Subject: Walking robot for reception desks, shows and labs

Hello,

We supply service robots to event firms, company receptions and university labs from a catalogue. They keep asking for a full-size humanoid robot that walks on two legs. We would like you to design one. We expect to sell 500 a year.

It should meet adults at eye level, so between 1.5 and 1.95 m tall, and weigh no more than 65 kg, so that two people can lift it. Our labs want 31 driven axes, a 320 N·m peak at each knee and 3 kg carried in each hand, also with the arm held straight out. It works indoors on dry floors at 10 to 35 °C. It must see people, speak, show a face, and see what its own hands hold.

It runs on 48 V and should walk for four hours on a charge. When batteries are changed at midday, its computer must stay on. It needs an emergency stop to ISO 13850, and nothing may restart by itself. Expect it to fall on its back now and then. That should not break the stop button or the batteries, and scuffed outer parts must be replaceable with a screwdriver.

For service it hangs from our gantry, which has two vertical slings 228 mm apart. Each takes half the weight, about 270 N.

We want to sell it for about €60,000, so parts and assembly should stay under €28,000.

We have our own machine shop with lathes, mills and a press brake, a small welding bay, printers and an assembly hall. Nearby firms do plastics and rubber, castings, forgings, extrusions, sheet metal, gears, circuit boards, plating and painting.

Please send us a first design with your reasons.

Kind regards,
Head of product

# The design

**1. What standing, crouching and carrying ask**

I aim at 55 kg and 1,730 mm. With 3 kg in each hand, 61 kg stands on the floor.
- Crouching on both legs, thighs level and the weight over the hips: 61 × 9.81 × 0.377 / 2 = 113 N·m at each knee.
- All weight at the tip of one foot, 194 mm ahead of the ankle: 61 × 9.81 × 0.194 = 116 N·m.
- Arm straight out, load 616 mm from the shoulder: 3 × 9.81 × 0.616 = 18 N·m, plus about 12 N·m for the arm itself (estimate).

**2. Where the 31 axes go**

Six go to each leg, seven to each arm, three to the waist and two to the neck. None is left for fingers. Driven fingers would add motors and cost, so each hand is rigid foam round an aluminium bar, and hooks or cradles its load.

**3. One joint drive in five sizes**

Every axis has the same stack: crossed roller bearing, reducer, frameless motor, two encoder rings, driver board and a hollow shaft for the cable. The diameters are 110, 93, 78, 59 and 49 mm. One layout means one way to build and test 15,500 drives a year, which serves the price.

- Knee: 9 N·m × 40 × 0.9 = 324 N·m peak and 115 N·m rated. A 10:1 reducer would run more freely, but needs a 36 N·m motor.
- Shoulder: 0.75 × 48 × 0.9 = 32 N·m rated, against about 30 needed. The ankle's 36:1 set would give only 24.
- Wrist pitch: the load alone asks 3 × 9.81 × 0.152 = 4.5 N·m. A 36:1 planetary set would give 0.08 × 36 × 0.9 = 2.6, so the smallest size has a 100:1 strain wave set, rated 5.4.

Hardened dowels carry each housing's reaction. The worst case is size 59: 38.9 N·m / (2 × 27.5 mm) = 707 N on a 2 mm pin, or 225 MPa in shear, about a quarter of what hardened pins bear.

**4. Hips that slope to stand closer**

On one leg, the hip roll drive holds up the body and the other leg. With level hip pitch axes the hips would be 274 mm apart. Taking 10.5 kg a leg, that asks (40 × 0.137 + 10.5 × 0.274) × 9.81 = 82 N·m. Sloping the axes down by 15° brings the hips to 246 mm and the torque to 74 N·m. A 60:1 reducer gives 75 rated; the 36:1 set of the other hip drives gives 45.

Three drives meet in the pelvis, a hollow A356 ball with walls mostly 6 mm thick. Its hollow is wider than the 93 mm bores that lead in, so it is sand cast round a core and bored afterwards.

**5. A knee held on both sides**

The knee drive lies on its axis, between two 8 mm plates of 7075. One is screwed to the output; the other runs on a 35 × 47 mm bearing on the drive's cap. A one-sided knee would leave the output bearing all the side load. Hip roll and wrists are forks too.

**6. Ankle motors in the shin**

A drive on each ankle axis is simpler, but one size 78 peaks at 68 N·m, short of the 116 needed. A size 93 would be enough, with more weight at the foot. So two size 78 drives sit in the shin and work the foot through 32 mm cranks and rods. In step they pitch it with 136 N·m; opposed they roll it with 94.

A rod carries 68 / 0.032 = 2.1 kN, and 2.1 / cos 50° = 3.3 kN at full ankle pitch. An 8 mm steel rod, 278 mm between balls, buckles at π² × 210,000 × 201 / 278² = 5.4 kN. Aluminium would buckle at 1.8 kN. The waist tilts in the same way, on the same steel cross.

**7. A torso open at the back**

Two 576 Wh packs slide in from behind onto plugs. They work in parallel, so one keeps the computer on while the other is changed. The open back leaves the shelf between the waist cheeks to take the twist of the waist yaw drive. It is 13 mm thick there and 7 elsewhere.

The stop button ends 96 mm behind the waist axis and the packs 74. The deck has a tail that reaches 90 mm and the shelf has three that reach 112, and these meet the floor first. With a single 100 mm tail in the middle, a fall turned by 7° to the right would land on the button. With three, a flat floor stays 2 mm clear of it even when the back cover's lower edge lands too. The tails lie 14 mm above the button, so a hand can reach it from below and from both sides. Two lugs on the shoulders, 228 mm apart, take the slings.

**8. Sharing 48 V**

Both knees at peak and full speed would draw 2 × 324 × 9.4 = 6.1 kW at their outputs alone. The drives' supply gives 48 × 120 = 5.8 kW for 2 s, so the controller shares it out. Power and data run from plug to plug, mostly through the hollow shafts. At knee and hip roll the cable winds three quarters of a turn round the axis, like a clock spring. The trunk cable's two 3.2 mm cores set the 8 mm bore of the size 93 tube.

The stop chain cuts two switch banks in series, and only the start button closes it again.

**9. A face that looks at its hands**

The head carries a curved display, two speakers with microphones, a lidar and a stereo camera. The camera is tilted 20° down, toward the hands.

**10. Frame inside, skins outside**

Load-bearing shells would save pieces, but every scuff would then mean a new structural part. The covers carry no structural load and are held by screws. At 500 to 2,000 of each a year, moulded ABS repays its tools, where printing would cost machine hours for every piece. Walls are mostly 2.2 mm with about 1° of draft. Where symmetry allows, one mould serves both sides: a single yoke cover is used four times.

Soles and hands scuff first. Glue would hold a sole for good, so seven M3 screws with washers hold it from below. Their heads lie 1.5 mm inside the tread, and a sole must be changed before it wears down to them. Upright screws in a hand could be reached only with the wrist open, so its bar reaches 11 mm up into the fork, where two M4 screws hold it from the side.

**Making**
- Drive housings, shafts, flanges and caps: turned from aluminium bar, then milled and drilled.
- Cheeks, plates, brackets, cranks: milled, in 7075 where loads are high.
- Shin frames, foot plates, torso sides: investment cast A356, with seats machined. The torso sides have 3 mm webs and 2.6 mm ribs, fine work for sand.
- Crosses: investment cast 42CrMo4, with ends faced, bored and tapped.
- Covers: injection moulded and painted. Soles: moulded rubber.
- Bought: motors, gear sets, bearings, encoder rings, rod ends, packs, computer, controller, sensors, fans.

**Assembly and service**
1. Build and test each drive on the bench.
2. Build the shins with feet and rods, then each leg from the hip collar down.
3. Slide legs and waist drive into the pelvis; dowel and screw their collars.
4. Add turntable, cross, waist cheeks, shelf, sides and deck.
5. Fit the chest plate with its electronics, then the torso's covers.
6. Add arms, neck and head, threading each cable as its joint closes.
7. Hang the robot by its lugs, insert the packs, set the encoders' zeros, and try the stop.

For service, a cover comes off first. The hip pitch drives leave the pelvis with their collars and legs.

**Check against the brief**
- Height: met, 1,730 mm. Mass: to be weighed, 55 kg by design weight without the brakes, for which 10 kg are left.
- 31 axes and 48 V: met.
- Knee: to be tested. The 324 N·m rest on 90 % efficiency in the reducer; at 88 % it would miss 320 and need a higher ratio.
- 3 kg a hand: to be tested. Shoulder and wrist have little to spare, and the elbow has 13.6 N·m rated, of which the load takes 9.9; the forearm's own weight must be worked in. Both arms straight ahead ask about 2 × 30 = 60 N·m of the waist pitch, which is rated 62, so nothing is left for leaning forward. The waist drives need the shoulder's 48:1 set, for 2 × 32.4 × 36 / 28 = 83 N·m.
- Four hours: to be tested. 1,152 Wh allows 288 W on average, of which computer, controller and fans take up to 74, and brakes draw on that for as long as they are released. Walking itself isn't shown yet: its balance, torques and power have to be calculated first.
- Computer on during a battery change: to be tested, with packs changed one at a time. How a full pack joins a run-down one without a surge must be settled first. The drives must be started again, and without brakes the robot must hang until then.
- Stop to ISO 13850: missed so far. No restart by itself: to be tested. There are no brakes, which saves weight and cost, so a stopped robot sinks unless it hangs. Legs, waist, shoulders and elbows need spring-applied brakes, and the stop must let both feet reach the floor before it cuts the power, but cut it after a short set time in any case. The brakes' room, weight and current then have to be worked into those drives and into every sum of load, mass and running time.
- Falls on the back: to be tested. The shelf's three tails keep a flat floor off the stop button, but by only 2 mm if the back cover's lower edge lands too, and that cover can bend; if it does, the tails must grow. The packs end 38 mm inside them, but the strength of tails and pack locks under the blow is still to be worked out. Whether a palm still presses the button easily under the tails must be tried as well.
- Covers replaceable with a screwdriver: missed in part. Shoes, shin fronts, hip hoods and arm sleeves go on before the next joint is closed, so that joint must be opened first. These covers must be split into halves that screw on from outside, which takes more moulds. All others, with soles and hands, come off from outside. Torso sides, shoulder brackets and wrist forks are bare structure, though, and each fall scuffs the tails of shelf and deck. They need guards that screw on.
- Seeing, speaking and showing a face: equipment fitted; view of the hands to be tested.
- Gantry: spacing met, 228 mm. Load met without the brakes: each lug's two M4 screws share 270 N, and one alone holds several kN; whether the slings may carry the brakes too is still to be checked.
- Dry indoor use: met. Only the output bearings are sealed, so it must stay dry. Cold at 10 °C and heat at 35 °C: to be tested.
- Cost: not costed; that must be done against the €28,000 before release. The common drive, shared moulds and rigid hands serve it; the brakes and the split covers' moulds will add to it.
- Other limits: on one leg with the arms hanging, hip roll has 1 N·m to spare with both hands loaded, and is about 1 N·m over its rated torque with only the far hand loaded. With that arm held out sideways it is well over, and can stand so only briefly. Each kilogram of brakes in the trunk adds 0.123 × 9.81 = 1.2 N·m. The controller has yet to be programmed to read that drive's winding temperature, and to set the other foot down before the driver board has to turn the current down. Whether the buyer needs longer stands, which take a stronger drive, is still to be asked. Ankle and waist reach full pitch or full roll, not both.

The model that follows doesn't have the brakes, the delayed stop, the split covers, the guards and the waist's 48:1 sets yet. I can't release it before they are all in and tested.

design.py (build123d, millimetres) builds the pieces and their assembly, and ends with product, the parts list, where each made piece names the folder of its shop programs. Its other words: bodies: what moves as one, the first standing still; joins: how the copies of a body hold; joints: a tree, each at 0 in the pose drawn; loops: pins that close a linkage; couples: gears, screws, belts and cables; cables: drawn only; order: each copy with the way it comes from, and how far; show: about six seconds of the product at work; yearly: how many are made in a year; spec: the ratings, loads, sizes and flows of such a product; drives: what moves each axis; tools: tool points with their payload; balances: it walks, flies, swims or balances. Part 1 of 5:

FILE: design.py
"""Full-size humanoid robot: 31 driven axes, 1,730 mm, 55 kg."""

import functools
import math
from bisect import bisect
from collections import defaultdict
from dataclasses import dataclass, replace
from itertools import accumulate

from build123d import *


X, Y, Z = Vector(1, 0, 0), Vector(0, 1, 0), Vector(0, 0, 1)
UP = (Align.CENTER, Align.CENTER, Align.MIN)
DOWN = (Align.CENTER, Align.CENTER, Align.MAX)
LEAD_IN = 0.4  # chamfer on seats, spigots and shaft ends
PILOT_PLAY = 0.06  # a spigot is this much under its bore
GLUE_GAP = 0.04  # on diameter
PRESS = 0.02  # on diameter
BEARING_FIT = 0.008  # on diameter, as k5 and N6: more would pinch the thin rings, which all lie against shoulders


# ---------------------------------------------------------------- drawing aids


def sind(angle):
    return math.sin(math.radians(angle))


def cosd(angle):
    return math.cos(math.radians(angle))


def tand(angle):
    return math.tan(math.radians(angle))


def frame(origin, z_dir=Z, x_dir=None):
    """A place whose z axis points along z_dir."""
    return Plane(origin, x_dir=x_dir, z_dir=z_dir).location


def round_about(count, circle, z=0.0, start=None):
    """Places evenly round a circle of that diameter, half a step off the x axis."""
    start = 180 / count if start is None else start
    return [Rot(0, 0, start + k * 360 / count) * Pos(circle / 2, 0, z) for k in range(count)]


def outline(*corners):
    """A face through corners (u, v) or (u, v, radius of its fillet)."""
    points, arcs = [Vector(*c[:2]) for c in corners], []
    for k, here in enumerate(points):
        radius = corners[k][2] if len(corners[k]) > 2 else 0
        back, on = (points[k - 1] - here).normalized(), (points[(k + 1) % len(points)] - here).normalized()
        half = math.acos(max(-1, min(1, back.dot(on)))) / 2
        reach = radius / math.tan(half) if radius else 0
        middle = here + (back + on).normalized() * (radius / math.sin(half) - radius) if radius else None
        arcs.append((here + back * reach, middle, here + on * reach))
    return closed(arcs)


def belt(*wheels):
    """A face inside a belt that runs anticlockwise round wheels (u, v, radius); a negative radius is a hollow corner."""
    runs = []
    for (ua, va, ra), (ub, vb, rb) in zip(wheels, wheels[1:] + wheels[:1]):
        way = math.atan2(vb - va, ub - ua) - math.acos((ra - rb) / math.hypot(ub - ua, vb - va))
        runs.append(way)
    arcs = []
    for k, (u, v, radius) in enumerate(wheels):
        start, turn = runs[k - 1], (runs[k] - runs[k - 1]) % math.tau - math.tau * (radius < 0)
        first, middle, last = (Vector(u + radius * math.cos(a), v + radius * math.sin(a)) for a in (start, start + turn / 2, start + turn))
        arcs.append((first, middle if radius else None, last))
    return closed(arcs)


def closed(arcs):
    edges = []
    for (first, middle, last), following in zip(arcs, arcs[1:] + arcs[:1]):
        if middle is not None:
            edges.append(Edge.make_three_point_arc(first, middle, last))
        if (following[0] - last).length > 1e-6:
            edges.append(Edge.make_line(last, following[0]))
    return Face(Wire(edges))


def even_sided(*half):
    """Corners of an outline that is the same on both sides of u = 0, from those of its right half."""
    return [*half, *((-c[0], *c[1:]) for c in half[::-1] if c[0])]


def panel(u0, u1, v0, v1, radius=0):
    return outline((u0, v0, radius), (u1, v0, radius), (u1, v1, radius), (u0, v1, radius))


def disc(d, u=0, v=0):
    return Face(Wire.make_circle(d / 2, Plane((u, v, 0))))


def blended(radius, *faces):
    """Faces joined into one, with a fillet of that radius in each hollow corner."""
    joined = faces[0].fuse(*faces[1:]).face()
    return Face(joined.outer_wire().offset_2d(radius).offset_2d(-radius))


def prism(faces, along, start, end, mode=Mode.ADD, at=Location()):
    """Extrudes sketches from start to end: along X they are drawn in (y, z), along Y in (x, z), along Z in (x, y)."""
    plane = Plane.YZ if along == X else Plane.XZ if along == Y else Plane.XY
    faces = faces if isinstance(faces, list) else [faces]
    add([at * Solid.extrude(Pos(along * start) * plane.location * face, along * (end - start)) for face in faces], mode=mode)


def spun(profile):
    """The solid of a half section (radius, z) turned about z."""
    return Solid.revolve(Face(Wire.make_polygon([(r, 0, z) for r, z in profile])), 360, Axis.Z)


def turn(profile, mode=Mode.ADD, at=Location()):
    add(at * spun(profile), mode=mode)


def broken(*corners):
    """A half section whose corners (radius, z, chamfer) are chamfered."""
    points, out = [Vector(*c[:2]) for c in corners], []
    for k, here in enumerate(points):
        if len(corners[k]) > 2:
            out += [here + (points[n % len(points)] - here).normalized() * corners[k][2] for n in (k - 1, k + 1)]
        else:
            out.append(here)
    return [(round(p.X, 3), round(p.Y, 3)) for p in out]


def ring(bore, outer, z0, z1, chamfer=0):
    return broken(*((d / 2, z, chamfer) if chamfer else (d / 2, z) for d, z in ((bore, z0), (outer, z0), (outer, z1), (bore, z1))))


# ---------------------------------------------------------------- screws and their holes
# Every machine screw, stud and pivot pin is set with medium thread locker.

PITCH = {1.6: 0.35, 2: 0.4, 2.5: 0.45, 3: 0.5, 4: 0.7, 5: 0.8, 6: 1.0, 8: 1.25}
CLEARANCE = {1.6: 1.8, 2: 2.4, 2.5: 2.9, 2.9: 3.4, 3: 3.4, 4: 4.5, 5: 5.5, 6: 6.6, 8: 9}  # ISO 273, medium
CAP_HEAD = {1.6: (3, 1.5), 2: (3.8, 1.5), 2.5: (4.5, 2), 3: (5.5, 2.5), 4: (7, 3), 5: (8.5, 4), 6: (10, 5)}  # ISO 4762: head, key
SUNK_HEAD = 2.24  # ISO 10642: head over thread
DRILL_POINT = 0.18  # height of a 140 degree point over its diameter
HOLES = []  # the drilled holes of the piece that was built last


@dataclass(frozen=True)
class Screws:
    """A pattern of like screws. Each place lies on the face that the head bears on (a countersunk one: its top), z toward the head."""

    size: float
    length: float
    grip: float  # from the head's face to the thread's mouth
    places: tuple
    standard: str = "ISO4762"

    def moved(self, at):
        return replace(self, places=[at * place for place in self.places])

    @property
    def name(self):
        if self.standard == "TAPPING":
            return f"Tapping screw {self.size:g}x{self.length:g}"
        return f"{dict(ISO4762='Cap', ISO10642='Countersunk', ISO7380='Button')[self.standard]} screw M{self.size:g}x{self.length:g}"


def drill(places, d, depth, through=True, **work):
    """Holes that run along -z of each place; work: tap, ream, bore, sink (countersink) or flat (a counterbore)."""
    core = d - PITCH[d] if "tap" in work else d
    profile = [(0, 0), (work.get("sink", d) / 2, 0), (d / 2, (d - work["sink"]) / 2)] if "sink" in work else [(0, 0), (d / 2, 0)]
    floor = depth if through or "tap" not in work else depth + 2 * PITCH[d]
    profile += [(d / 2, -depth)] + ([(core / 2, -depth), (core / 2, -floor)] if floor > depth else [])
    profile.append((0, -floor - (0 if through or "flat" in work or "bore" in work else DRILL_POINT * core)))
    tool = spun(profile)
    add([place * tool for place in places], mode=Mode.SUBTRACT)
    HOLES.extend(dict(at=place.position, along=-Plane(place).z_dir, d=d, core=core, depth=depth, floor=floor, through=through, **work) for place in places)


def clear_holes(screws, sunk=0.0, depth=None):
    """Clearance holes for a pattern, with a counterbore where the heads lie sunk."""
    if sunk:
        drill([place * Pos(0, 0, sunk) for place in screws.places], CAP_HEAD[round(screws.size * 2) / 2][0] + 1, sunk, through=False, flat=True)
    work = dict(sink=SUNK_HEAD * screws.size) if screws.standard == "ISO10642" else {}
    drill(screws.places, CLEARANCE[screws.size], depth or screws.grip, **work)


def tapped_holes(screws, through=None):
    """The threads of a pattern: blind, or through a wall of that thickness."""
    depth = through or screws.length - screws.grip + 2 * PITCH[screws.size]
    drill([place * Pos(0, 0, -screws.grip) for place in screws.places], screws.size, depth, through=bool(through), tap=True)


def other_hand(part):
    """The mirrored piece, for the right side."""
    for hole in HOLES:
        hole["at"], hole["along"] = (Vector(-v.X, v.Y, v.Z) for v in (hole["at"], hole["along"]))
    return mirror(part, Plane.YZ)


def make_screw(standard, size, length):
    r, tip = size / 2, 0.12 * size
    head, key = CAP_HEAD.get(size, (5.5, 2))
    shank = [(0, -length), (r - tip, -length), (r, tip - length)]
    top, crown = {
        "ISO4762": (size, [(r, 0), (head / 2, 0), (head / 2, 0.9 * size), (head / 2 - 0.1 * size, size)]),
        "ISO7380": (0.55 * size, [(r, 0), (0.95 * size, 0), (0.95 * size, 0.12 * size), (0.7 * size, 0.42 * size), (0.42 * size, 0.55 * size)]),
        "ISO10642": (0, [(r, r - SUNK_HEAD * r), (SUNK_HEAD * r, 0)]),
        "TAPPING": (2.4, [(r, 0), (head / 2, 0), (head / 2, 1.4), (1.8, 2.4)]),
    }[standard]
    with BuildPart() as screw:
        turn([*shank, *crown, (0, top)])
        with BuildSketch(Plane.XY.offset(top)):
            RegularPolygon((key if standard == "ISO4762" else 0.62 * size) / 2, 6, major_radius=False)
        extrude(amount=-0.45 * size, mode=Mode.SUBTRACT)
    return screw.part


def make_ball_ring(bore, outer, width, inner):
    """One ring of a ball bearing; the outer one carries balls and shields."""
    split = bore + 0.32 * (outer - bore)
    with BuildPart() as race:
        turn(ring(bore, split, 0, width, 0.2) if inner else ring(split + 0.1, outer, 0, width, 0.2))
    return race.part


# ---------------------------------------------------------------- joint drives
# One layout in five sizes. z is the axis, the output face lies on z = 0 and the body below it:
# output flange, crossed roller bearing, reducer, frameless motor, end shield, encoder rings, driver board, cap with the cable tube's tail bearing.

WEB = 2  # the housing's middle wall, and the end shield
WINDING_ROOM = 1
PILOT_HIGH = 2
CLAMP_GAP = 0.2  # the housing ends this far behind the bearing's outer ring, so that the link's flange always clamps the ring
CARRIER_LIP, IDLE_CARRIER, GEAR_PLAY, RING_FOOT = 1.2, 1.1, 0.3, 1.2
BOARD_GAP, BOARD, BOARD_ROOM, CAP_WALL = 2, 1.6, 4.2, 1.2
CAP_RIM = 1.5
ENCODER_FACE, ENCODER_THICK = 1.3, 1.2  # from the board to a ring's face: a sensor 0.9 high and 0.4 of air
TRACKS_IN = 3.3  # from a ring's rim to the middle of its two tracks, where its sensor lies
SUN_SHANK = 6
KEY_D, KEY_LONG, KEY_IN = 2, 4, 0.8  # the pin that stands in the stator's keyway
SENSOR_LEAD, SENSOR_HOLE = 0.5, 0.8  # of the winding's thermistor
GAP_PAD, GAP_PAD_ARC = 3.5, 140  # it presses 0.3 on the power switches
STUB_HIGH = 1  # shoulder under the fork's second bearing
STUB_SOCKET, STUB_SOCKET_X = (6, 14, 8), 10.5  # the second bus socket stands in a window of the stub, and is plugged from outside
STUB_WAY, LEAD_SLOT_Y = 5, 5.9  # the hole in a big stub's middle; the slot for a wrist's cores in a small one
SOCKET_PLAY = 0.7  # round a socket in its window
HUB_LIP, BOSS_WALL = 0.6, 1.3  # the output's encoder ring stops on the tube's end by this lip; wall round the tail bearing
MOUTH, MOUTH_WEB = 2, 0.5  # a nylon ring at each end of the tube keeps the cable off all metal edges; the cap's shoulder under it
DOWEL_SUNK = 0.3  # the housing's dowels, under the face of the link
SADDLE_WIDE, SADDLE_HOLES, SADDLE_FOOT, SADDLE_X = 5, 14, 1.5, -4.5  # the clamp on a leg's bus, and its place on a stub
TRUNK_CORE, LEG_CORE, ARM_CORE, THIN_CORE = 3.2, 2.6, 1.8, 1.1  # over the insulation of 10, 12, 16 and 22 AWG


@dataclass(frozen=True)
class Drive:
    d: int  # outside diameter, which names the size
    bearing: tuple  # crossed roller bearing: bore, outside, width
    wall: float  # the link's flange, which also clamps that bearing
    mount: tuple  # screws from the link into the housing: count, thread, length
    output: tuple  # screws from the next link into the flange: count, thread, circle
    pilot: float
    pin: float  # carrier pins, which pass the torque to the flange; one stands out as the link's dowel
    gears: float  # length of the reducer
    ring_pitch: float
    suns: tuple  # pitch circles of the input and the output stage
    input_face: float  # the output stage has the rest of the length, and four planets
    ratio: int
    motor: tuple  # stator outside, stack, end winding, stator bore, rotor bore
    torque: tuple  # the motor's rated and peak N m, and its rpm
    rotor_bearing: tuple  # name, bore, outside, width
    tube: tuple  # cable tube: bore, outside
    board: tuple  # outside, bore, screw circle, radius of the motor leads
    encoders: tuple  # outside of the motor's and of the output's ring
    tail_bearing: tuple  # holds the tube's end and the output's ring in the cap: name, bore, outside, width
    socket: tuple  # for the bus: from and to along x, width, height
    stub: tuple = ()  # bearing on the cap for a fork's second cheek: name, bore, outside, width
    limit: tuple = (math.inf, math.inf)  # rated and peak N m of a reducer that bears less than the motor could give; the driver keeps to them
    wave: bool = False
    upright: bool = False  # its bus socket is plugged from behind, not from the side
    dowels: int = 2  # from the housing into the link's flange, of the screws' diameter; they carry the reaction torque
    use: str = ""  # names a size that has another reducer for one joint

    name = property(lambda s: f"{s.d} {s.use}".strip())
    big = property(lambda s: s.d > 70)
    front = property(lambda s: -s.wall - 1)
    gear_top = property(lambda s: s.front - s.bearing[2])
    gear_floor = property(lambda s: s.gear_top - s.gears)
    carrier_top = property(lambda s: s.gear_top + (2.4 if s.big else 1.4))  # the carrier's plate lies in the bearing's bore
    carrier_plate = property(lambda s: s.carrier_top - s.gear_top + CARRIER_LIP)
    input_top = property(lambda s: s.gear_floor + 0.4 + s.input_face)
    stack_top = property(lambda s: s.gear_floor - WEB - WINDING_ROOM - s.motor[2])
    stack_end = property(lambda s: s.stack_top - s.motor[1])
    rear = property(lambda s: s.stack_end - s.motor[2] - WINDING_ROOM)
    shield = property(lambda s: s.rear - WEB)
    board_top = property(lambda s: s.shield - BOARD_GAP)
    end = property(lambda s: s.board_top - BOARD - BOARD_ROOM - CAP_WALL)
    front_seat = property(lambda s: s.gear_floor - 1)
    nose = property(lambda s: s.front_seat - s.rotor_bearing[3])  # of the rotor shaft
    rear_seat = property(lambda s: s.shield + (3.2 if s.big else 2.2))
    ring_back = property(lambda s: s.shield + (1.5 if s.big else 0.5))  # of the motor's encoder ring
    land = property(lambda s: 2 if s.bearing[2] > 5 else 1.5)  # shoulders on the crossed roller bearing
    ring_pin = property(lambda s: 2.5 if s.big else 2)
    shank = property(lambda s: s.rotor_bearing[1] - 2)
    tail = property(lambda s: s.rotor_bearing[1] - 1.2)
    shaft_bore = property(lambda s: s.tube[1] + 0.5)
    board_back = property(lambda s: s.board_top - BOARD)
    tail_top = property(lambda s: s.board_back - 0.3 - (0 if s.big else ENCODER_FACE + ENCODER_THICK))
    tail_end = property(lambda s: s.tail_top - s.tail_bearing[3])
    tube_end = property(lambda s: s.tail_end + HUB_LIP)
    mouth_d = property(lambda s: s.tube[1] + 2.5)
    mouth_end = property(lambda s: s.stub_tip if s.stub else round(s.tail_end - 0.1 - MOUTH_WEB - MOUTH, 2))
    dowel_long = property(lambda s: 2 * math.ceil(s.wall) + 2)
    lead_hole = property(lambda s: 2.2 if s.big else 1.4 if not s.wave else 0.9)
    crown = property(lambda s: s.d / 2 - (3.6 if s.wave else 4.5))  # radius of the cap
    stub_tip = property(lambda s: s.end - STUB_HIGH - s.stub[3])
    ring_stop = property(lambda s: s.rotor_bearing[2] / 2 - 1)  # radius of the shoulders behind the rotor bearings
    efficiency = property(lambda s: 0.7 if s.wave else 0.9)

    def mount_screws(self):
        count, size, length = self.mount
        return Screws(size, length, self.wall + CLAMP_GAP, round_about(count, (self.d + self.bearing[1]) / 2, -1), "ISO10642")

    def dowel_places(self, z):
        return round_about(self.dowels, (self.d + self.bearing[1]) / 2, z, 0)

    def saddle_place(self):
        """On a big stub's tip, z outward."""
        return Pos(SADDLE_X, 0, self.stub_tip) * Rot(180, 0, 0)

    def output_screws(self, grip):
        count, size, circle = self.output
        return Screws(size, 2 * round((grip + 1.9 * size) / 2), grip, round_about(count, circle, grip))

    def cap_screws(self):
        size, length = (1.6, 6) if self.wave else (2, 8)
        circle = self.d - 3.5 if self.wave else min((self.d + self.motor[0]) / 2, self.d - CAP_HEAD[size][0] - 0.4)
        return Screws(size, length, WEB + CAP_RIM, [p * Rot(180, 0, 0) for p in round_about(3, circle, self.shield - CAP_RIM, 60)])

    def board_screws(self):
        return Screws(2, 6, BOARD + BOARD_GAP, [p * Rot(180, 0, 0) for p in round_about(2, self.board[2], self.board_top - BOARD, 90)])

    def carrier_pins(self, z):
        return round_about(self.output[0] // 2, self.output[2], z, 0)

    def carrier_screws(self):
        """Beside the pins; they draw flange and carrier together, with the bearing's inner ring clamped between."""
        if self.big or self.wave:
            (size, length, grip), places = (3, 8, 5) if self.big else (2, 6, 4.2), round_about(self.output[0] // 2, self.output[2])
        else:
            (size, length, grip), places = (2.5, 6, 4), round_about(4, self.bearing[0] - 8, 0, 22.5)
        return Screws(size, length, grip, [Pos(0, 0, self.carrier_top + grip) * place for place in places])

    def ring_pins(self):
        return round_about(6, self.ring_pitch - 6 if self.wave else (self.bearing[1] + self.ring_pitch) / 2, self.gear_floor, 0)

    def key_place(self):
        """On the housing's outside, z outward."""
        return frame((0, self.d / 2, (self.stack_top + self.stack_end) / 2), Y, Z)

    def lead_places(self, z, steps=(-1, 0, 1)):
        step = math.degrees((5 if self.big else 2.4 if self.wave else 3.2) / self.board[3])
        return [Rot(0, 0, 180 + k * step) * Pos(self.board[3], 0, z) for k in steps]

    def sensor_places(self, z):
        return self.lead_places(z, (-2, 2))


# Bus sockets, with contacts of their own for the cable that comes and the one that goes on. The two larger have the sizes of the Datamate Mix-Tek
# pattern: 5.5 across, four power contacts at 4 mm (40 A for 12 AWG, 20 A for 16 AWG) and 2 x 2 signal contacts. The smallest has 2 x 4 contacts at 2 mm.
LEG_SOCKET, ARM_SOCKET, WRIST_SOCKET = (21, 30, 25, 5.5), (13, 18.5, 25, 8), (10.5, 17.5, 11, 5.2)
MR85, MR117 = ("MR85", 5, 8, 2), ("MR117", 7, 11, 2.5)
KNEE_DRIVE = Drive(110, (70, 86, 8), 5, (8, 5, 14), (8, 6, 52), 30, 6, 17, 78, (12, 18), 4, 40, (100, 20, 6, 75, 62), (3.2, 9, 3600), ("6703", 17, 23, 4), (4.8, 5.5), (66, 12, 58, 29), (44, 29), MR117, LEG_SOCKET, ("6807", 35, 47, 7))
HIP_DRIVE = Drive(93, (60, 76, 8), 4, (6, 4, 12), (6, 5, 42), 24, 5, 15, 69, (13, 14.7), 3.4, 36, (85, 13, 5.5, 63, 51), (1.4, 3.9, 3000), ("6703", 17, 23, 4), (8, 9), (66, 12, 58, 29), (44, 29), ("6700", 10, 15, 3), LEG_SOCKET, dowels=3)
LIMB_DRIVE = Drive(78, (50, 66, 8), 3, (6, 3, 10), (6, 4, 36), 22, 4, 11, 59, (11, 12.6), 2.4, 36, (70, 10, 5, 51, 40), (0.75, 2.1, 3500), ("6702", 15, 21, 4), (4.8, 5.5), (66, 12, 58, 29), (44, 29), MR117, LEG_SOCKET)
ARM_DRIVE = Drive(59, (40, 51, 5), 3, (6, 2, 8), (4, 4, 24), 12, 4, 12, 46, (8.5, 10), 2.6, 36, (50, 14, 4, 35, 26), (0.42, 1.2, 3800), ("6701", 12, 18, 4), (4.8, 5.5), (46, 7, 39, 20), (23.5, 23.5), MR117, ARM_SOCKET, upright=True)
# The strain wave set is a size 14 with a short cup: 35.6 pitch circle, 11 long, 5.4 N m rated; of its 19 N m peak the driver uses 11
WRIST_DRIVE = Drive(49, (30, 41, 5), 2.5, (6, 2, 8), (4, 2.5, 18), 10, 2.5, 11, 35.6, (), 5.6, 100, (35, 8, 3, 23, 15), (0.08, 0.22, 8500), ("MR128", 8, 12, 2.5), (3.2, 4), (38, 5.4, 31, 13.5), (18, 18), MR85, WRIST_SOCKET, ("6703", 17, 23, 4), (5.4, 11), wave=True)
ROLL_DRIVE = replace(HIP_DRIVE, use="roll", suns=(7.2, 14.7), ratio=60, tube=(3.2, 4), tail_bearing=MR85, stub=KNEE_DRIVE.stub, limit=(75, 170))  # it carries the body on one leg
SHOULDER_DRIVE = replace(LIMB_DRIVE, use="shoulder", suns=(8.5, 11.8), ratio=48, limit=(33, 75))  # it holds the load at arm's length
DRIVES = (KNEE_DRIVE, HIP_DRIVE, LIMB_DRIVE, ARM_DRIVE, WRIST_DRIVE)


def housing_profile(drive):
    r, stator, face = drive.d / 2 - PILOT_PLAY / 2, drive.motor[0] / 2, drive.front - CLAMP_GAP
    seat, race = (drive.rotor_bearing[2] - BEARING_FIT) / 2, (drive.bearing[1] - BEARING_FIT) / 2
    return broken(
        (r, face, LEAD_IN), (r, drive.rear, LEAD_IN), (stator, drive.rear, 0.3), (stator, drive.stack_top), (stator - 1, drive.stack_top),
        (stator - 1, drive.nose), (seat, drive.nose, 0.3), (seat, drive.front_seat), (drive.ring_stop, drive.front_seat),
        (drive.ring_stop, drive.gear_floor), (race, drive.gear_floor), (race, face, LEAD_IN),
    )  # fmt: skip


def make_drive_housing(drive):
    with BuildPart() as housing:
        turn(housing_profile(drive))
        turn(ring(drive.rotor_bearing[2] + 4, drive.motor[0] - 2.2, drive.stack_top, drive.gear_floor - WEB), Mode.SUBTRACT)  # room for the end winding
        tapped_holes(drive.mount_screws())
        drill(drive.dowel_places(drive.front - CLAMP_GAP), drive.mount[1], drive.dowel_long - drive.wall + 1.5, through=False, ream=True)
        tapped_holes(drive.cap_screws())
        drill(drive.ring_pins(), drive.ring_pin, WEB + 1, through=False, ream=True)
        drill([drive.key_place()], KEY_D, (drive.d - drive.motor[0]) / 2 + 0.1, ream=True)
        if drive is HIP_DRIVE:
            tapped_holes(COLLAR_SCREWS, through=(drive.d - drive.bearing[1]) / 2 + 0.1)
    return housing.part


def flange_profile(drive):
    seat, pilot, bore, back = (drive.bearing[0] + BEARING_FIT) / 2, drive.pilot / 2 - PILOT_PLAY / 2, drive.tube[1] / 2, drive.carrier_top + 0.1
    return broken(
        (bore, PILOT_HIGH - MOUTH), (drive.mouth_d / 2, PILOT_HIGH - MOUTH), (drive.mouth_d / 2, PILOT_HIGH, 0.3), (pilot, PILOT_HIGH, LEAD_IN), (pilot, 0), (seat + drive.land, 0, 0.3), (seat + drive.land, drive.front),
        (seat, drive.front), (seat, back, LEAD_IN), (bore, back, 0.3),
    )  # fmt: skip


def make_output_flange(drive):
    thick = -drive.carrier_top - 0.1
    with BuildPart() as flange:
        turn(flange_profile(drive))
        tapped_holes(drive.output_screws(0), through=thick)
        drill(drive.carrier_pins(0), drive.pin, thick, ream=True)
        clear_holes(drive.carrier_screws(), -drive.carrier_top - drive.carrier_screws().grip)
    return flange.part


def shaft_profile(drive):
    """The front bearing sits on the sun gear's own journal; the gear's shank is pressed in behind it."""
    journal, drum, bore = (drive.rotor_bearing[1] + BEARING_FIT) / 2, drive.motor[4] / 2 - GLUE_GAP / 2, drive.shaft_bore / 2
    width, hub, floor, end = drive.rotor_bearing[3], drive.rotor_bearing[1] / 2 + 0.8, drive.nose - SUN_SHANK - 0.3, drive.ring_back - 0.5
    return broken(
        (drive.shank / 2, drive.nose, 0.3), (hub, drive.nose), (hub, drive.stack_top + 1.2), (drum + 1, drive.stack_top + 1.2), (drum + 1, drive.stack_top),
        (drum, drive.stack_top), (drum, drive.stack_end, LEAD_IN), (hub, drive.stack_end), (hub, drive.rear_seat + width), (journal, drive.rear_seat + width),
        (journal, drive.rear_seat - 0.2, 0.2), (drive.tail / 2, drive.rear_seat - 0.2), (drive.tail / 2, end, 0.2), (bore, end), (bore, floor), (drive.shank / 2, floor),
    )  # fmt: skip


def make_rotor_shaft(drive):
    hub, drum = drive.rotor_bearing[1] + 2, drive.motor[4]
    with BuildPart() as shaft:
        turn(shaft_profile(drive))
        if drum > 30:  # lightening holes
            drill(round_about(6, (hub + drum) / 2, drive.stack_top + 1.2), round((drum - hub) / 2 - 4), drive.motor[1] + 1.2)
    return shaft.part


def shield_profile(drive):
    r, spigot, seat = drive.d / 2 - 0.2, drive.motor[0] / 2 - PILOT_PLAY / 2, (drive.rotor_bearing[2] + GLUE_GAP) / 2
    boss, plate, recess, roof = drive.rear_seat + drive.rotor_bearing[3], drive.rear + 0.8, drive.encoders[0] / 2 + 0.5, drive.ring_back + 0.4
    floor = drive.rear_seat - 0.1  # the rear bearing finds its own place, and is bonded there
    dome = [(seat + 3, plate + 0.8), (recess + 1.5, plate + 0.8), (recess + 2.3, plate)] if drive.big else [(seat + 3.5, plate)]
    return broken(
        (seat, boss, 0.3), (seat + 1.5, boss), *dome, (spigot, plate, 0.3), (spigot, drive.rear), (r, drive.rear),
        (r, drive.shield, 0.3), (recess, drive.shield), (recess, roof), (drive.ring_stop, roof), (drive.ring_stop, floor), (seat, floor),
    )  # fmt: skip


def make_end_shield(drive):
    with BuildPart() as shield:
        turn(shield_profile(drive))
        drill([p * Pos(0, 0, -CAP_RIM) for p in drive.cap_screws().places], CLEARANCE[drive.cap_screws().size], WEB)
        tapped_holes(drive.board_screws(), through=WEB + 0.8)
        drill(drive.lead_places(drive.rear + 0.8), 3 if drive.big else 1.5 if drive.wave else 2, WEB + 0.8)
        drill(drive.sensor_places(drive.rear + 0.8), 1.5, WEB + 0.8)
    return shield.part


def cap_profile(drive):
    """A cap with a stub is centred by its rim in the link's bore, which so takes the second bearing's load. The tail bearing finds its own place, and is bonded there."""
    r, crown, top = drive.d / 2 - (PILOT_PLAY / 2 if drive.stub else 0.2), drive.crown, drive.tail_top - 0.5
    seat, floor, mouth, tip = (drive.tail_bearing[2] + GLUE_GAP) / 2, drive.tail_end - 0.1, drive.mouth_d / 2, drive.mouth_end
    way = STUB_WAY / 2 if drive.stub and drive.big else mouth - 0.7
    inside = [(way, floor), (seat, floor), (seat, top, 0.3), (crown - 1, top), (crown - 1, drive.shield)]
    rim = [(r, drive.shield, 0.3), (r, drive.shield - CAP_RIM), (crown, drive.shield - CAP_RIM), (crown, drive.end, 0.6)]
    if drive.stub:
        journal = (drive.stub[1] + BEARING_FIT) / 2
        boss = [(journal + 4, drive.end), (journal + 1, drive.end - STUB_HIGH), (journal, drive.end - STUB_HIGH), (journal, tip, LEAD_IN)]
    else:
        boss = [(seat + BOSS_WALL, drive.end), (seat + BOSS_WALL, tip, 0.3)] * (tip < drive.end - 0.1)
    bore = [(way, tip, 0.3)] if drive.stub and drive.big else [(mouth, tip, 0.3), (mouth, tip + MOUTH), (way, tip + MOUTH)]
    return broken(*inside, *rim, *boss, *bore)


def saddle_screws(at):
    return Screws(3, 6, SADDLE_FOOT, [at * Pos(0, s * SADDLE_HOLES / 2, SADDLE_FOOT) for s in (1, -1)])


def make_drive_cap(drive):
    inner, outer, wide, _ = drive.socket
    half, far = wide / 2 + (3 if drive.wave else SOCKET_PLAY), outer + SOCKET_PLAY if drive.upright else drive.d
    with BuildPart() as cap:
        turn(cap_profile(drive))
        turn(ring(drive.tail_bearing[2] + 2 * BOSS_WALL, 2 * drive.crown - 2, drive.end + CAP_WALL, drive.shield), Mode.SUBTRACT)  # room for the board's parts
        clear_holes(drive.cap_screws(), depth=CAP_RIM)
        prism(panel(inner - SOCKET_PLAY, far, -half, half, 2.1), Z, drive.end - STUB_HIGH, drive.shield, Mode.SUBTRACT)  # window for the bus socket and its plug
        if drive.stub and drive.big:
            deep, wide = (size / 2 + SOCKET_PLAY for size in STUB_SOCKET[:2])
            prism(panel(STUB_SOCKET_X - deep, STUB_SOCKET_X + deep, -wide, wide, 2.1), Z, drive.stub_tip, drive.end + CAP_WALL, Mode.SUBTRACT)
            prism(panel(0, STUB_SOCKET_X, -3.5, 3.5, 2.1), Z, drive.stub_tip, drive.stub_tip + 3, Mode.SUBTRACT)  # the bus bends from its plug to the saddle
            tapped_holes(saddle_screws(drive.saddle_place()))
        elif drive.stub:
            prism([belt((-2, s * LEAD_SLOT_Y, 1.3), (2, s * LEAD_SLOT_Y, 1.3)) for s in (1, -1)], Z, drive.stub_tip, drive.tail_top, Mode.SUBTRACT)  # one for each arm
    return cap.part


def make_cable_tube(drive):
    """It turns the output's encoder ring, whose hub runs in the cap's tail bearing."""
    with BuildPart() as tube:
        turn(ring(drive.tube[0], drive.tube[1] + PRESS, drive.tube_end, PILOT_HIGH - MOUTH))
    return tube.part


def make_tube_mouth(drive):
    """Its bore is under the tube's, and opens in a round toward z = 0."""
    with BuildPart() as mouth:
        turn(ring(drive.tube[0] - 0.2, drive.mouth_d - GLUE_GAP, -MOUTH, 0))
        back, front = mouth.edges().filter_by(GeomType.CIRCLE).group_by(SortBy.RADIUS)[0].sort_by(Axis.Z)
        fillet(front, 1.5)
        fillet(back, 0.3)
    return mouth.part


def make_saddle():
    """It lies across both cores, which run along x, and squeezes them a little."""
    half, end, high = LEG_CORE + 0.1, SADDLE_HOLES / 2 + 3, LEG_CORE - 0.1
    with BuildPart() as saddle:
        prism(outline(*even_sided((end, 0), (end, SADDLE_FOOT), (half + 1.2, SADDLE_FOOT), (half + 1.2, high + 1.2, 1.5))), X, -SADDLE_WIDE / 2, SADDLE_WIDE / 2)
        prism(outline(*even_sided((half, -1), (half, high, 1))), X, -SADDLE_WIDE, SADDLE_WIDE, Mode.SUBTRACT)
        clear_holes(saddle_screws(Location()))
    return saddle.part


def make_driver_board(drive):
    """Lies with its parts toward the cap; z = 0 is the side that faces the motor."""
    with BuildPart() as board:
        turn(ring(drive.board[1], drive.board[0], 0, BOARD))
        drill(round_about(2, drive.board[2], BOARD, 90), 2.2, BOARD)
        drill(drive.lead_places(BOARD), drive.lead_hole, BOARD)
        drill(drive.sensor_places(BOARD), SENSOR_HOLE, BOARD)
    return board.part


def make_bus_socket(drive):
    inner, outer, wide, high = drive.socket
    if drive.upright:
        return make_socket(outer - inner, wide, high, (inner + outer) / 2)
    with BuildPart() as socket:
        prism(outline((-wide / 2, 0), (wide / 2, 0), (wide / 2, high - 1), (wide / 2 - 1, high), (-wide / 2, high)), X, inner, outer)  # the cut corner is the key
        prism(panel(0.8 - wide / 2, wide / 2 - 1.2, 0.6, high - 0.6), X, outer - 0.6 * (outer - inner), outer, Mode.SUBTRACT)
    return socket.part


def gap_pad_size(drive):
    """Inner and outer radius."""
    return (17, 27) if drive.big else (12.5, 18.5)


def make_gap_pad(drive):
    """Leads the heat of the power switches into the cap, on whose floor (z = 0) it sticks."""
    inner, outer = gap_pad_size(drive)
    with BuildPart() as pad:
        with BuildSketch(Plane.XZ.rotated((0, 0, 180 - GAP_PAD_ARC / 2))):
            with Locations((inner, 0)):
                Rectangle(outer - inner, GAP_PAD, align=Align.MIN)
        revolve(axis=Axis.Z, revolution_arc=GAP_PAD_ARC)
    return pad.part


def make_board_spacer():
    with BuildPart() as spacer:
        turn(ring(2.2, 4, 0, BOARD_GAP))
    return spacer.part


def make_roller_ring(drive, inner):
    bore, outer, width = drive.bearing
    pitch, roller, middle = (bore + outer) / 4, width * 0.22, drive.front - width / 2
    with BuildPart() as race:
        seat, gap = (bore / 2, pitch - 0.2) if inner else (outer / 2, pitch + 0.2)
        turn(broken((seat, drive.front, 0.25), (gap, drive.front), (gap, middle + roller), (gap + roller, middle), (gap, middle - roller), (gap, drive.gear_top), (seat, drive.gear_top, 0.25)))
    return race.part


def make_reducer_ring(drive):
    """Its front is the shoulder of the output bearing's outer ring, so the link's flange clamps both."""
    outer, teeth = (drive.bearing[1] - BEARING_FIT - GLUE_GAP) / 2, drive.ring_pitch / 2 + 0.15
    rim = max(teeth, drive.bearing[1] / 2 - drive.land)
    with BuildPart() as gear:
        turn(broken((teeth, drive.gear_floor), (outer, drive.gear_floor, 0.3), (outer, drive.gear_top, 0.2), (rim, drive.gear_top), (teeth, drive.gear_top - CARRIER_LIP)))
        if drive.wave:
            turn(ring(drive.ring_pitch - 10, 2 * teeth, drive.gear_floor, drive.gear_floor + RING_FOOT))
        with Locations(*drive.ring_pins()):
            Cylinder(drive.ring_pin / 2, WEB, align=DOWN)
    return gear.part


def make_reducer_carrier(drive):
    """Both stages of planets with their carriers, drawn as one, or the flexible cup of a strain wave set; the output flange is pinned and screwed to it."""
    lip, pitch = drive.gear_top - CARRIER_LIP, drive.ring_pitch
    with BuildPart() as carrier:
        turn(ring(drive.shaft_bore, drive.bearing[0] - PILOT_PLAY, drive.gear_top, drive.carrier_top))
        turn(ring(drive.shaft_bore, drive.bearing[0] + 2 * drive.land, lip, drive.gear_top))
        if drive.wave:
            turn(ring(drive.bearing[0], pitch, lip, lip + 0.6))
            turn(ring(pitch - 1, pitch, drive.gear_floor + RING_FOOT + GEAR_PLAY, lip))
        else:
            (first, second), idle = drive.suns, drive.input_top + GEAR_PLAY
            wide = idle + IDLE_CARRIER + GEAR_PLAY
            turn(ring(drive.shaft_bore, pitch - 12, idle, idle + IDLE_CARRIER))
            turn(ring(drive.shaft_bore, second - 0.3, idle, lip - GEAR_PLAY))
            for sun, count, low, top in ((first, 3, drive.input_top - drive.input_face, drive.input_top), (second, 4, wide, lip - GEAR_PLAY)):
                with Locations(*round_about(count, (pitch + sun) / 2, low)):
                    Cylinder((pitch - sun) / 4 - 0.1, top - low, align=UP)
                    with Locations((0, 0, -GEAR_PLAY * (count == 4))):
                        Cylinder(drive.pin, top - low + GEAR_PLAY * (count - 2), align=UP)
        for k, place in enumerate(drive.carrier_pins(drive.carrier_top)):
            with Locations(place):
                Cylinder((drive.pin + PRESS / 2) / 2, -drive.carrier_top + (-0.5 if k else 3), align=UP)
        tapped_holes(drive.carrier_screws(), through=drive.carrier_plate)
    return carrier.part


def make_reducer_input(drive):
    """Sun pinion, or wave generator, with the front bearing's journal and a hollow shank."""
    journal, bore, collar = (drive.rotor_bearing[1] + BEARING_FIT) / 2, drive.shaft_bore / 2, drive.rotor_bearing[1] / 2 + 0.8
    head, low = (drive.ring_pitch / 2 - 0.65, drive.gear_floor + RING_FOOT + GEAR_PLAY) if drive.wave else (drive.suns[0] / 2, drive.gear_floor - 0.1)
    shank, end = (drive.shank + PRESS) / 2, drive.nose - SUN_SHANK
    with BuildPart() as sun:
        turn(broken(
            (bore, drive.input_top), (head, drive.input_top, 0.2), (head, low), (collar, low), (collar, drive.front_seat), (journal, drive.front_seat),
            (journal, drive.nose + 0.1, 0.3), (shank, drive.nose + 0.1), (shank, end, 0.3), (bore, end),
        ))  # fmt: skip
    return sun.part


def make_stator(drive):
    outer, _, winding, bore, _ = drive.motor
    phase, tail = (drive.lead_hole - 0.2) / 2, drive.stack_end - winding
    with BuildPart() as stator:
        turn(ring(bore, outer - GLUE_GAP, drive.stack_end, drive.stack_top, 0.2))
        turn(broken((bore / 2 + 1, drive.stack_top + winding, 1), (outer / 2 - 2, drive.stack_top + winding, 1), (outer / 2 - 2, tail, 1), (bore / 2 + 1, tail, 1)))
        prism(panel(-KEY_D / 2 - 0.02, KEY_D / 2 + 0.02, outer / 2 - 1, outer), Z, drive.stack_end, drive.stack_top, Mode.SUBTRACT)  # keyway
        for places, lead in ((drive.lead_places(tail + 2), phase), (drive.sensor_places(tail + 2), SENSOR_LEAD / 2)):  # three phases and the thermistor, to the board
            with Locations(*places):
                Cylinder(lead, tail + 2 - drive.board_top + BOARD + 0.4, align=DOWN)
                if drive.board[3] < bore / 2 + 2:
                    Box(bore / 2 + 3 - drive.board[3], 1.6 * lead, 1.6 * lead, align=(Align.MIN, Align.CENTER, Align.MAX))
    return stator.part


def make_rotor(drive):
    with BuildPart() as rotor:
        turn(ring(drive.motor[4], drive.motor[3] - 1.2, drive.stack_end, drive.stack_top, 0.2))
    return rotor.part


def make_encoder_ring(drive, output):
    """Two tracks of many poles on a steel hub, read face on; their field dies away within a pole's width, so neither ring reaches the other's sensor.
    The big drives have the output's ring inside the motor's, the small ones behind the board."""
    face, rim = drive.board_top + ENCODER_FACE, drive.encoders[output] / 2
    bore = (drive.tube[1] + PRESS if output else drive.tail) + GLUE_GAP
    hub, journal = drive.tail_bearing[1] + 1 if output else bore + 1.5, drive.tail_bearing[1] + BEARING_FIT
    with BuildPart() as magnet:
        if output:
            track = face if drive.big else drive.tail_top + 0.3
            turn(ring(bore, 2 * rim, track, track + ENCODER_THICK))
            turn(ring(bore, hub, drive.tail_top, face if drive.big else drive.board_back - 0.3))
            turn(broken((bore / 2, drive.tail_top), (journal / 2, drive.tail_top), (journal / 2, drive.tail_end, 0.2), (drive.tube[0] / 2, drive.tail_end, 0.2), (drive.tube[0] / 2, drive.tube_end), (bore / 2, drive.tube_end)))
        else:
            turn(ring(bore, 2 * rim, drive.ring_back - 0.5, drive.ring_back))
            turn(ring(drive.encoders[1] + 1 if drive.big else bore, 2 * rim, face, drive.ring_back))
            turn(ring(bore, hub, drive.ring_back, drive.rear_seat - 0.2))
    return magnet.part


def mount_holes(drive, at=Location()):
    """For the housing's screws and dowels, in a link's flange."""
    clear_holes(drive.mount_screws().moved(at))
    drill([at * place for place in drive.dowel_places(-1)], drive.mount[1], drive.wall, ream=True)


def drive_seat(drive, at, deep):
    """Cuts a link's seat for a drive: the bore, the flange in front of it and the flange's holes."""
    drill([at * Pos(0, 0, drive.front - deep) * Rot(180, 0, 0)], drive.d, deep, through=False, bore=True, sink=drive.d + 2 * LEAD_IN)
    turn(broken((0, 0), (drive.bearing[1] / 2 - drive.land, 0), (drive.bearing[1] / 2 - drive.land, drive.front), (0, drive.front)), Mode.SUBTRACT, at)
    mount_holes(drive, at)


def output_seat(drive, at, grip, sunk=0.0, pilot=None):
    """Cuts the holes of a link that is screwed to a drive's output: pilot bore, dowel hole and screw holes."""
    inward = at * Rot(180, 0, 0)
    drill([inward], drive.pilot, pilot or grip + sunk, through=pilot is None, bore=True, sink=drive.pilot + 2 * LEAD_IN)
    drill([at * drive.carrier_pins(0)[0] * Rot(180, 0, 0)], drive.pin, grip + sunk if grip + sunk < 7 else 4.5, through=grip + sunk < 7, ream=True)
    clear_holes(drive.output_screws(grip).moved(at), sunk)


# ---------------------------------------------------------------- sculpted skins
# A skin is lofted through rows (station, side from, side to, back, front, fullness). On a limb the station runs down from the
# joint, back is negative and front positive. Fullness 2 is an ellipse, 6 nearly square; a pair is (front, back).

SHELL = 2.2  # wall of the covers
SEAM = 0.2
DRAFT, SKIN_DRAFT = 1, 1.5  # degrees, on the moulded shells
HANGING = Plane((0, 0, 0), x_dir=-Z, z_dir=-Y)


def oval(fullness, start, sweep, count):
    """Points (across, high) at even steps along an oval of unit size, and its length."""
    fine = []
    for k in range(2 * sweep + 1):
        angle = start + k / 2
        power = 2 / fullness[sind(angle) < 0]
        fine.append(Vector(*(math.copysign(abs(v) ** power, v) if abs(v) > 1e-9 else 0 for v in (cosd(angle), sind(angle)))))
    run = [0, *accumulate((b - a).length for a, b in zip(fine, fine[1:]))]
    spots = [(bisect(run, s := run[-1] * k / count) - 1, s) for k in range(count)]
    return [*(fine[i] + (fine[i + 1] - fine[i]) * ((s - run[i]) / (run[i + 1] - run[i])) for i, s in spots), fine[-1]], run[-1]


def section(flare, x, y0, y1, z0, z1, *fullness):
    """With a flare it widens toward the front, by that share for each millimetre."""
    spots = [((y0 + y1 + p.X * (y1 - y0)) / 2, (z0 + z1 + p.Y * (z1 - z0)) / 2) for p in oval(fullness, -90, 360, 32)[0][:-1]]
    return Wire([Edge.make_spline([Vector(x, y * (1 + flare * z), z) for y, z in spots], periodic=True, parameters=list(range(33)))])


def parted_section(parting, slope, x, y0, y1, z0, z1, *fullness):
    """A section of a moulding: front and back lean in from the parting by that slope."""
    y, half, edges = (y0 + y1) / 2, (y1 - y0) / 2, []
    for high, power in zip((z1 - parting, z0 - parting), fullness):
        (unit, length), lean = oval((power, power), 0, 180, 16), min(slope * abs(high), half / 2)
        points = [Vector(x, y + p.X * (half - lean * p.Y), parting + p.Y * high) for p in unit]
        edges.append(Edge.make_spline(points, [Vector(0, -lean, way * high) * (length / 16) for way in (1, -1)], parameters=list(range(17)), scale=False))
    return Wire(edges)


def closing(row, following, depth, how):
    """Rows that close an end over depth: a "dome", a "barrel" about the sideways axis, a "drum" about the other, or "flat" with an edge of that radius."""
    out = []
    for f in (0.14, 0.3, 0.45, 0.6, 0.72, 0.82, 0.9, 0.96, 1):
        run = depth * (1 - math.sqrt(1 - f * f))
        taper = run / (following[0] - row[0]) * (how == "dome")  # a dome follows the taper of what it closes
        y0, y1, z0, z1 = (a + (b - a) * taper for a, b in zip(row[1:5], following[1:5]))
        y, z = (y0 + y1) / 2, (z0 + z1) / 2
        fy, fz = {"dome": (f, f), "barrel": (1 - 0.14 * (1 - f), f), "drum": (f, 1 - 1.3 * (1 - f) ** 4), "flat": (1, 1)}[how]
        edge = abs(depth) * (1 - f) * (how == "flat")
        out.append((row[0] + run, y + (y0 - y) * fy + edge, y + (y1 - y) * fy - edge, z + (z0 - z) * fz + edge, z + (z1 - z) * fz - edge, *row[5:]))
    return out


def evenly(rows, count):
    """Rows at even steps, on curves that pass through the given ones and never overshoot them."""
    steps = [math.hypot(b[0] - a[0], max(abs(v - u) for u, v in zip(a[1:5], b[1:5]))) for a, b in zip(rows, rows[1:])]
    rates = [[(v - u) / h for u, v in zip(a, b)] for a, b, h in zip(rows, rows[1:], steps)]
    slopes = [rates[0], *([2 * p * q / (p + q) if p * q > 0 else 0 for p, q in zip(a, b)] for a, b in zip(rates, rates[1:])), rates[-1]]
    out = []
    for i in range(count):
        s, k = i * sum(steps) / (count - 1), 0
        while k < len(steps) - 1 and s > steps[k]:
            s, k = s - steps[k], k + 1
        t, h = s / steps[k], steps[k]
        out.append([(1 + 2 * t) * (1 - t) ** 2 * a + t * (1 - t) ** 2 * h * p + t * t * (3 - 2 * t) * b + t * t * (t - 1) * h * q for a, b, p, q in zip(rows[k], rows[k + 1], slopes[k], slopes[k + 1])])
    return out


def skin(rows, wall=0.0, start=None, end=None, at=HANGING, count=20, parting=None, flare=0.0):
    """The solid through rows; with a wall, the room inside it, which runs past an open end. start, end: (depth, how) closes that end.
    A moulding has a parting, which gives for each station how far forward its widest line lies."""
    rows = [(*r[:5], *(r[5] if isinstance(r[5], tuple) else (r[5], r[5]))) for r in rows]
    if wall:
        near = [(rows[max(k - 1, 0)], rows[min(k + 1, len(rows) - 1)]) for k in range(len(rows))]
        rows = [(r[0], *(r[i] + wall * math.hypot(1, (b[i] - a[i]) / (b[0] - a[0])) * (1 if i % 2 else -1) for i in range(1, 5)), *r[5:]) for r, (a, b) in zip(rows, near)]
    for way, how in ((1, start), (-1, end)):
        first, rest = (rows[0], rows[1:]) if way > 0 else (rows[-1], rows[-2::-1])
        first = (first[0] + way * (wall if how else -bool(wall)), *first[1:])
        rows = ((closing(first, rest[0], way * (how[0] - wall), how[1]) if how else [first]) + rest)[::way]
    rows = evenly(rows, count)
    if not parting:
        return Solid.make_loft([at * section(flare, *r) for r in rows])
    steep = [min(math.hypot(1, (b[2] - a[2]) / (b[0] - a[0])), 4) for a, b in zip([rows[0], *rows], [*rows[1:], rows[-1]])]
    return Solid.make_loft([at * parted_section(parting(r[0]), s * tand(SKIN_DRAFT), *r) for r, s in zip(rows, steep)])


def on_axis(station):
    return 0


def drafted(face, narrow, wide):
    """Steel that lies along y: it has the size of the face (x, z) at y = narrow, and opens by the draft toward y = wide."""
    profile = Pos(0, narrow, 0) * Plane.XZ.location * face
    opened = Pos(0, wide - narrow, 0) * profile.outer_wire().offset_2d(abs(wide - narrow) * tand(DRAFT), Kind.INTERSECTION)
    return Solid.make_loft([profile.outer_wire(), opened], ruled=True)


def cone(d, start, end):
    """A round boss or well along z: d across at start, opening by the draft toward end."""
    return spun([(0, start), (d / 2, start), (d / 2 + abs(end - start) * tand(DRAFT), end), (0, end)])


def bosses(screws):
    """Moulded bosses for tapping screws, cored nearly down to the wall."""
    with BuildPart() as boss:
        add([place * cone(2 * screws.size, -screws.grip, -screws.grip - 20) for place in screws.places])
        add([place * cone(2.1, -screws.length - 2.5, 0) for place in screws.places], mode=Mode.SUBTRACT)
    return boss.solids()


def cored_bosses(screws, high=45):
    """The same for a wall that slopes: the pin reaches right down to it."""
    return [place * Pos(0, 0, -screws.grip) * spun([(1.15, 0), (screws.size - 0.2, 0), (screws.size - 0.2 + high * tand(0.6), -high), (1.15 - high * tand(0.6), -high)]) for place in screws.places]


def cored_holes(screws):
    """The pins that leave long clearance holes, with their draft."""
    r, long = screws.size / 2 + 0.15, screws.grip + 1
    return [place * spun([(0, -long), (r, -long), (r + long * tand(0.6), 0), (0, 0)]) for place in screws.places]


def draft_end(station, way):
    """Gives a shell's open upper (way 1) or lower (way -1) end its draft, to both sides of y = 0."""
    prism(outline(*even_sided((0, -station - way * 0.05), (100, -station - way * 100 * tand(DRAFT)), (100, way * 20 - station))), X, -100, 100, Mode.SUBTRACT)

def across(side):
    """The solid that an outline, drawn from the side, sweeps along x."""
    return Solid.extrude(Pos(-150, 0, 0) * Plane.YZ.location * side, 300 * X)


def moulding(outside, inside, behind):
    """A moulded shell: what the cavity leaves, less what the core fills, less all that lies behind the parting."""
    with BuildPart() as shell:
        add(outside)
        add(inside, mode=Mode.SUBTRACT)
        add(behind, mode=Mode.SUBTRACT)
    return shell.part


def wells(screws, wall=0.0, deep=60):
    """The steel that sinks the heads of a pattern into a shell, or with a wall the shell round it."""
    return [place * cone(CAP_HEAD[round(screws.size * 2) / 2][0] + 1 + 2 * wall, -screws.grip * bool(wall), deep) for place in screws.places]


def facing(way, *points):
    return [frame(point, way) for point in points]


def score(rows, station, **words):
    """The ring that a fine parting line takes out of a skin."""
    slab = Solid.make_box(300, 300, 0.7, Plane((-150, -150, -station)))
    return slab - skin(rows, 0.6, **words)


# ---------------------------------------------------------------- pelvis and hips
# Left side. x runs outward, y backward, z up. The pelvis has its origin where the two hip pitch axes meet.

HIP_TILT = 15  # the pitch axes slope down and outward
PITCH_OUT, WAIST_OUT = 79, 109  # output faces of the hip pitch and waist yaw drives
ROLL_OUT, ROLL_DROP = 58, 36  # from the pitch output to the roll axis: along and across the pitch axis
THIGH, SHIN, ANKLE_HIGH = 377, 427, 73
BARREL_D, BARREL_CAST, COLLAR_D, COLLAR_DEEP = 100, 103, 118, 17  # a barrel is machined where its collar sits
COLLAR_PAD, COLLAR_PAD_WIDE, COLLAR_PIN_Z, COLLAR_DOWEL_LONG = 1.5, 34, -11.5, 12
PELVIS_R, PELVIS_DEEP, PELVIS_FLOOR, PELVIS_WALL, PELVIS_BLEND = 66, 106, -59, 6, 4  # a hollow ball, from which the three barrels grow
PELVIS_MOUTH = 28  # the bores open into the ball this far from its centre
PELVIS_LAND = 26  # half width of the inertial unit's seat under the ball
PITCH_WAY = Vector(cosd(HIP_TILT), 0, -sind(HIP_TILT))
PITCH_AT = frame(PITCH_WAY * PITCH_OUT, PITCH_WAY, -Y) * Rot(0, 0, -60)
WAIST_AT = frame((0, 0, WAIST_OUT), Z, Y)
PELVIS_SEATS = (WAIST_AT, PITCH_AT, frame(*(Vector(-v.X, v.Y, v.Z) for v in (PITCH_AT.position, PITCH_WAY, Plane(PITCH_AT).x_dir))))
# Three screws tie collar, barrel and the drive's housing together; three dowels between them pass torque and thrust to the barrel
COLLAR_SCREWS = Screws(4, 20, (COLLAR_D - HIP_DRIVE.d) / 2 + COLLAR_PAD + 0.05, [p * Rot(0, 90, 0) for p in round_about(3, COLLAR_D + 2 * COLLAR_PAD + 0.1, COLLAR_PIN_Z, 60)], "ISO10642")
COLLAR_DOWELS = [p * Rot(0, 90, 0) for p in round_about(3, COLLAR_D, COLLAR_PIN_Z, 0)]
HUB_BOARD = (76, -53, 24)  # the open bus board on the pelvis: width, lower and upper edge
HUB_GAP = 6
HUB_HOLES = [(s * x, z) for x, z in ((31, 18), (17, -44)) for s in (1, -1)]
HUB_SCREWS = Screws(3, 12, HUB_GAP + BOARD, facing(-Y, *((x, -PELVIS_DEEP / 2 - HUB_GAP - BOARD, z) for x, z in HUB_HOLES)))
POWER_SOCKET, SIGNAL_SOCKET = (9, 16, 10), (12, 5, 6)
POWER_PIN_HOLE, POWER_PIN_Y = 3, 5.2  # a power socket's two thick pins go through the board
HUB_POWER = {name: (x, 12) for name, x in (("right leg", -21), ("trunk", -7), ("waist yaw", 7), ("left leg", 21))}  # upright sockets, plugged from the front
HUB_SIGNAL = [(x, -33) for x in (-22, 22)]
HUB_SOCKETS = [("Power socket", Pos(*p)) for p in HUB_POWER.values()] + [("Signal socket", Pos(*p)) for p in HUB_SIGNAL]
PELVIS_HEADS = Screws(5, 6, 0, [frame(way.normalized() * PELVIS_R, way) for way in (Vector(x, y, 30) for x in (-44, 44) for y in (-46, 46))])  # they keep the threads for a stand's bracket clean
IMU_SCREWS = Screws(3, 8, 4, facing(-Z, *((x, y, PELVIS_FLOOR - 4) for x in (-20, 20) for y in (-12, 12))))


def pelvis_outside(stock=0.0):
    """The casting; with stock, as it comes from the sand."""
    r = BARREL_CAST / 2
    blend = math.sqrt((PELVIS_R + PELVIS_BLEND) ** 2 - (r + PELVIS_BLEND) ** 2)
    root = Vector(r + PELVIS_BLEND, blend) * (PELVIS_R / (PELVIS_R + PELVIS_BLEND))
    with BuildPart() as body:
        Sphere(PELVIS_R, rotation=(90, 0, 0))
        for at in PELVIS_SEATS:
            out = at.position.length
            with BuildSketch(Plane(at * Pos(0, 0, -out) * Rot(90, 0, 0))):
                with BuildLine():
                    Polyline(root, (0, root.Y - 9), (0, out + HIP_DRIVE.front + stock), (r, out + HIP_DRIVE.front + stock), (r, blend))
                    RadiusArc((r, blend), root, -PELVIS_BLEND)
                make_face()
            revolve(axis=Axis(at))
        prism(panel(-100, 100, -PELVIS_DEEP / 2 - stock, PELVIS_DEEP / 2), Z, -100, 120, Mode.INTERSECT)
        add([frame((x, -PELVIS_DEEP / 2, z), Y) * spun([(0, -stock), (4.5 - stock / 10, -stock), (6.2, 17), (0, 17)]) for x, z in HUB_HOLES[2:]])  # for the board's lower screws
    return body.part


def pelvis_hollow():
    with BuildPart() as hollow:
        Sphere(PELVIS_R - PELVIS_WALL, rotation=(90, 0, 0))
        prism(panel(-100, 100, PELVIS_WALL - PELVIS_DEEP / 2, PELVIS_DEEP / 2 - PELVIS_WALL), Z, PELVIS_FLOOR + PELVIS_WALL - 1.5, 100, Mode.INTERSECT)
    return hollow.part


def make_pelvis():
    wall = (BARREL_D - HIP_DRIVE.d) / 2
    with BuildPart() as pelvis:
        add(pelvis_outside())
        add(pelvis_hollow(), mode=Mode.SUBTRACT)
        for at in PELVIS_SEATS:
            turn(ring(BARREL_D - PILOT_PLAY, COLLAR_D, -COLLAR_DEEP - 0.5, 0), Mode.SUBTRACT, at)
            drill([at * Pos(0, 0, HIP_DRIVE.front)], HIP_DRIVE.d, at.position.length + HIP_DRIVE.front - PELVIS_MOUTH, bore=True, sink=HIP_DRIVE.d + 2 * LEAD_IN)
            drill([at * p * Pos(0, 0, wall - COLLAR_SCREWS.grip) for p in COLLAR_SCREWS.places], CLEARANCE[4], wall + 0.2)
            drill([at * p * Pos(0, 0, (BARREL_D - COLLAR_D) / 2) for p in COLLAR_DOWELS], DOWEL_D, wall + 0.2, ream=True)
        prism(panel(-PELVIS_LAND, PELVIS_LAND, -40, 40), Z, -100, PELVIS_FLOOR, Mode.SUBTRACT)
        prism(panel(-24, 24, -16, 35, 8.5), Y, -60, 0, Mode.SUBTRACT)  # cable window
        prism([belt((x - 3, 82, 1.6), (x + 3, 82, 1.6)) for x in (-14, 0, 14)], Y, -60, -42, Mode.SUBTRACT)  # vents
        tapped_holes(replace(HUB_SCREWS, places=HUB_SCREWS.places[2:]))
        for screws in (replace(HUB_SCREWS, places=HUB_SCREWS.places[:2]), IMU_SCREWS, PELVIS_HEADS):
            tapped_holes(screws, through=PELVIS_WALL + 1.5)
    return pelvis.part


def collar_profile():
    r, front, lip = COLLAR_D / 2 + COLLAR_PAD, HIP_DRIVE.front, HIP_DRIVE.bearing[1] / 2 - HIP_DRIVE.land
    return broken((lip, -1), (r - 6, -1), (r, -6), (r, -COLLAR_DEEP, 0.5), (BARREL_D / 2, -COLLAR_DEEP, LEAD_IN), (BARREL_D / 2, front), (lip, front))


def make_drive_collar():
    """The white ring at the waist and at each hip: it holds a drive in the pelvis. A pad stands out round each screw."""
    half, far = COLLAR_PAD_WIDE / 2, COLLAR_D / 2 + 10
    with BuildSketch() as plan:
        Circle(COLLAR_D / 2)
        with Locations(*round_about(3, 0, 0, 60)):
            add(outline((0, -half - 20), (far, 4 - half), (far, half - 4), (0, half + 20)))
        fillet(plan.vertices().filter_by(lambda v: abs(math.hypot(v.X, v.Y) - COLLAR_D / 2) < 0.01 and abs(v.Y) > 1), 5.5)
    with BuildPart() as collar:
        turn(collar_profile())
        prism(plan.face(), Z, -COLLAR_DEEP, 0, Mode.INTERSECT)
        mount_holes(HIP_DRIVE)
        clear_holes(COLLAR_SCREWS, depth=(COLLAR_D - BARREL_D) / 2 + COLLAR_PAD + 0.3)
        drill(COLLAR_DOWELS, DOWEL_D, (COLLAR_D - BARREL_D) / 2 + 0.2, ream=True)
    return collar.part


def pin_places(sockets):
    return [place * Pos(0, s * POWER_PIN_Y, BOARD) for piece, place in sockets if piece == "Power socket" for s in (-1, 1)]


def make_hub_board():
    """Drawn flat: x across, y up, parts on top."""
    wide, low, high = HUB_BOARD
    with BuildPart() as board:
        prism(outline(*even_sided((22, low), (wide / 2, low + 16), (wide / 2, high))), Z, 0, BOARD)
        drill([Pos(x, z, BOARD) for x, z in HUB_HOLES], 3.2, BOARD)
        drill(pin_places(HUB_SOCKETS), POWER_PIN_HOLE, BOARD)
    return board.part


def make_plug_guard():
    """The bright bow over the bus board's plugs; its feet are the board's upper spacers."""
    face, (x, z) = -PELVIS_DEEP / 2, HUB_HOLES[0]
    with BuildPart() as guard:
        prism(outline(*even_sided((x + 4, z - 4, 2), (x + 4, 28, 2), (24, 39, 3))), Y, face - HUB_GAP, face)
        prism(outline(*even_sided((x - 4, 0), (x - 4, 31, 3.3), (22, 36, 3.3))), Y, face - HUB_GAP, face, Mode.SUBTRACT)
        prism(outline((-27, 36), (27, 36), (24, 39, 3), (-24, 39, 3)), Y, face - 20, face - HUB_GAP)
        drill([p * Pos(0, 0, -BOARD) for p in HUB_SCREWS.places[:2]], CLEARANCE[3], HUB_GAP)
    return guard.part


def make_imu():
    with BuildPart() as imu:
        prism(panel(-24, 24, -17, 17, 4), Z, PELVIS_FLOOR - 4, PELVIS_FLOOR)
        prism(panel(-16, 16, -32, 22, 3), Z, PELVIS_FLOOR - 16, PELVIS_FLOOR)
        clear_holes(IMU_SCREWS)
    return imu.part


def make_socket(wide, deep, high, x=0):
    """An upright keyed socket on a board."""
    left, right = x - wide / 2, x + wide / 2
    with BuildPart() as socket:
        prism(outline((left, -deep / 2), (right, -deep / 2), (right, deep / 2 - 1.2), (right - 1.2, deep / 2), (left, deep / 2)), Z, 0, high)
        prism(outline((left + 0.6, 0.6 - deep / 2), (right - 0.6, 0.6 - deep / 2), (right - 0.6, deep / 2 - 1.5), (right - 1.5, deep / 2 - 0.6), (left + 0.6, deep / 2 - 0.6)), Z, high - 4, high, Mode.SUBTRACT)
    return socket.part


def make_spacer(high):
    with BuildPart() as spacer:
        turn(ring(3.2, 6, 0, high))
    return spacer.part


# The hip carrier has its origin on the roll axis, and x along the pitch axis.
ROLL_FACE = 34  # the roll drive's output, at the back
CARRIER_R, CARRIER_FRONT, CARRIER_BASE = 50.5, -31, 7
CARRIER_PITCH_AT = frame((-ROLL_OUT, 0, ROLL_DROP), X, -Y)
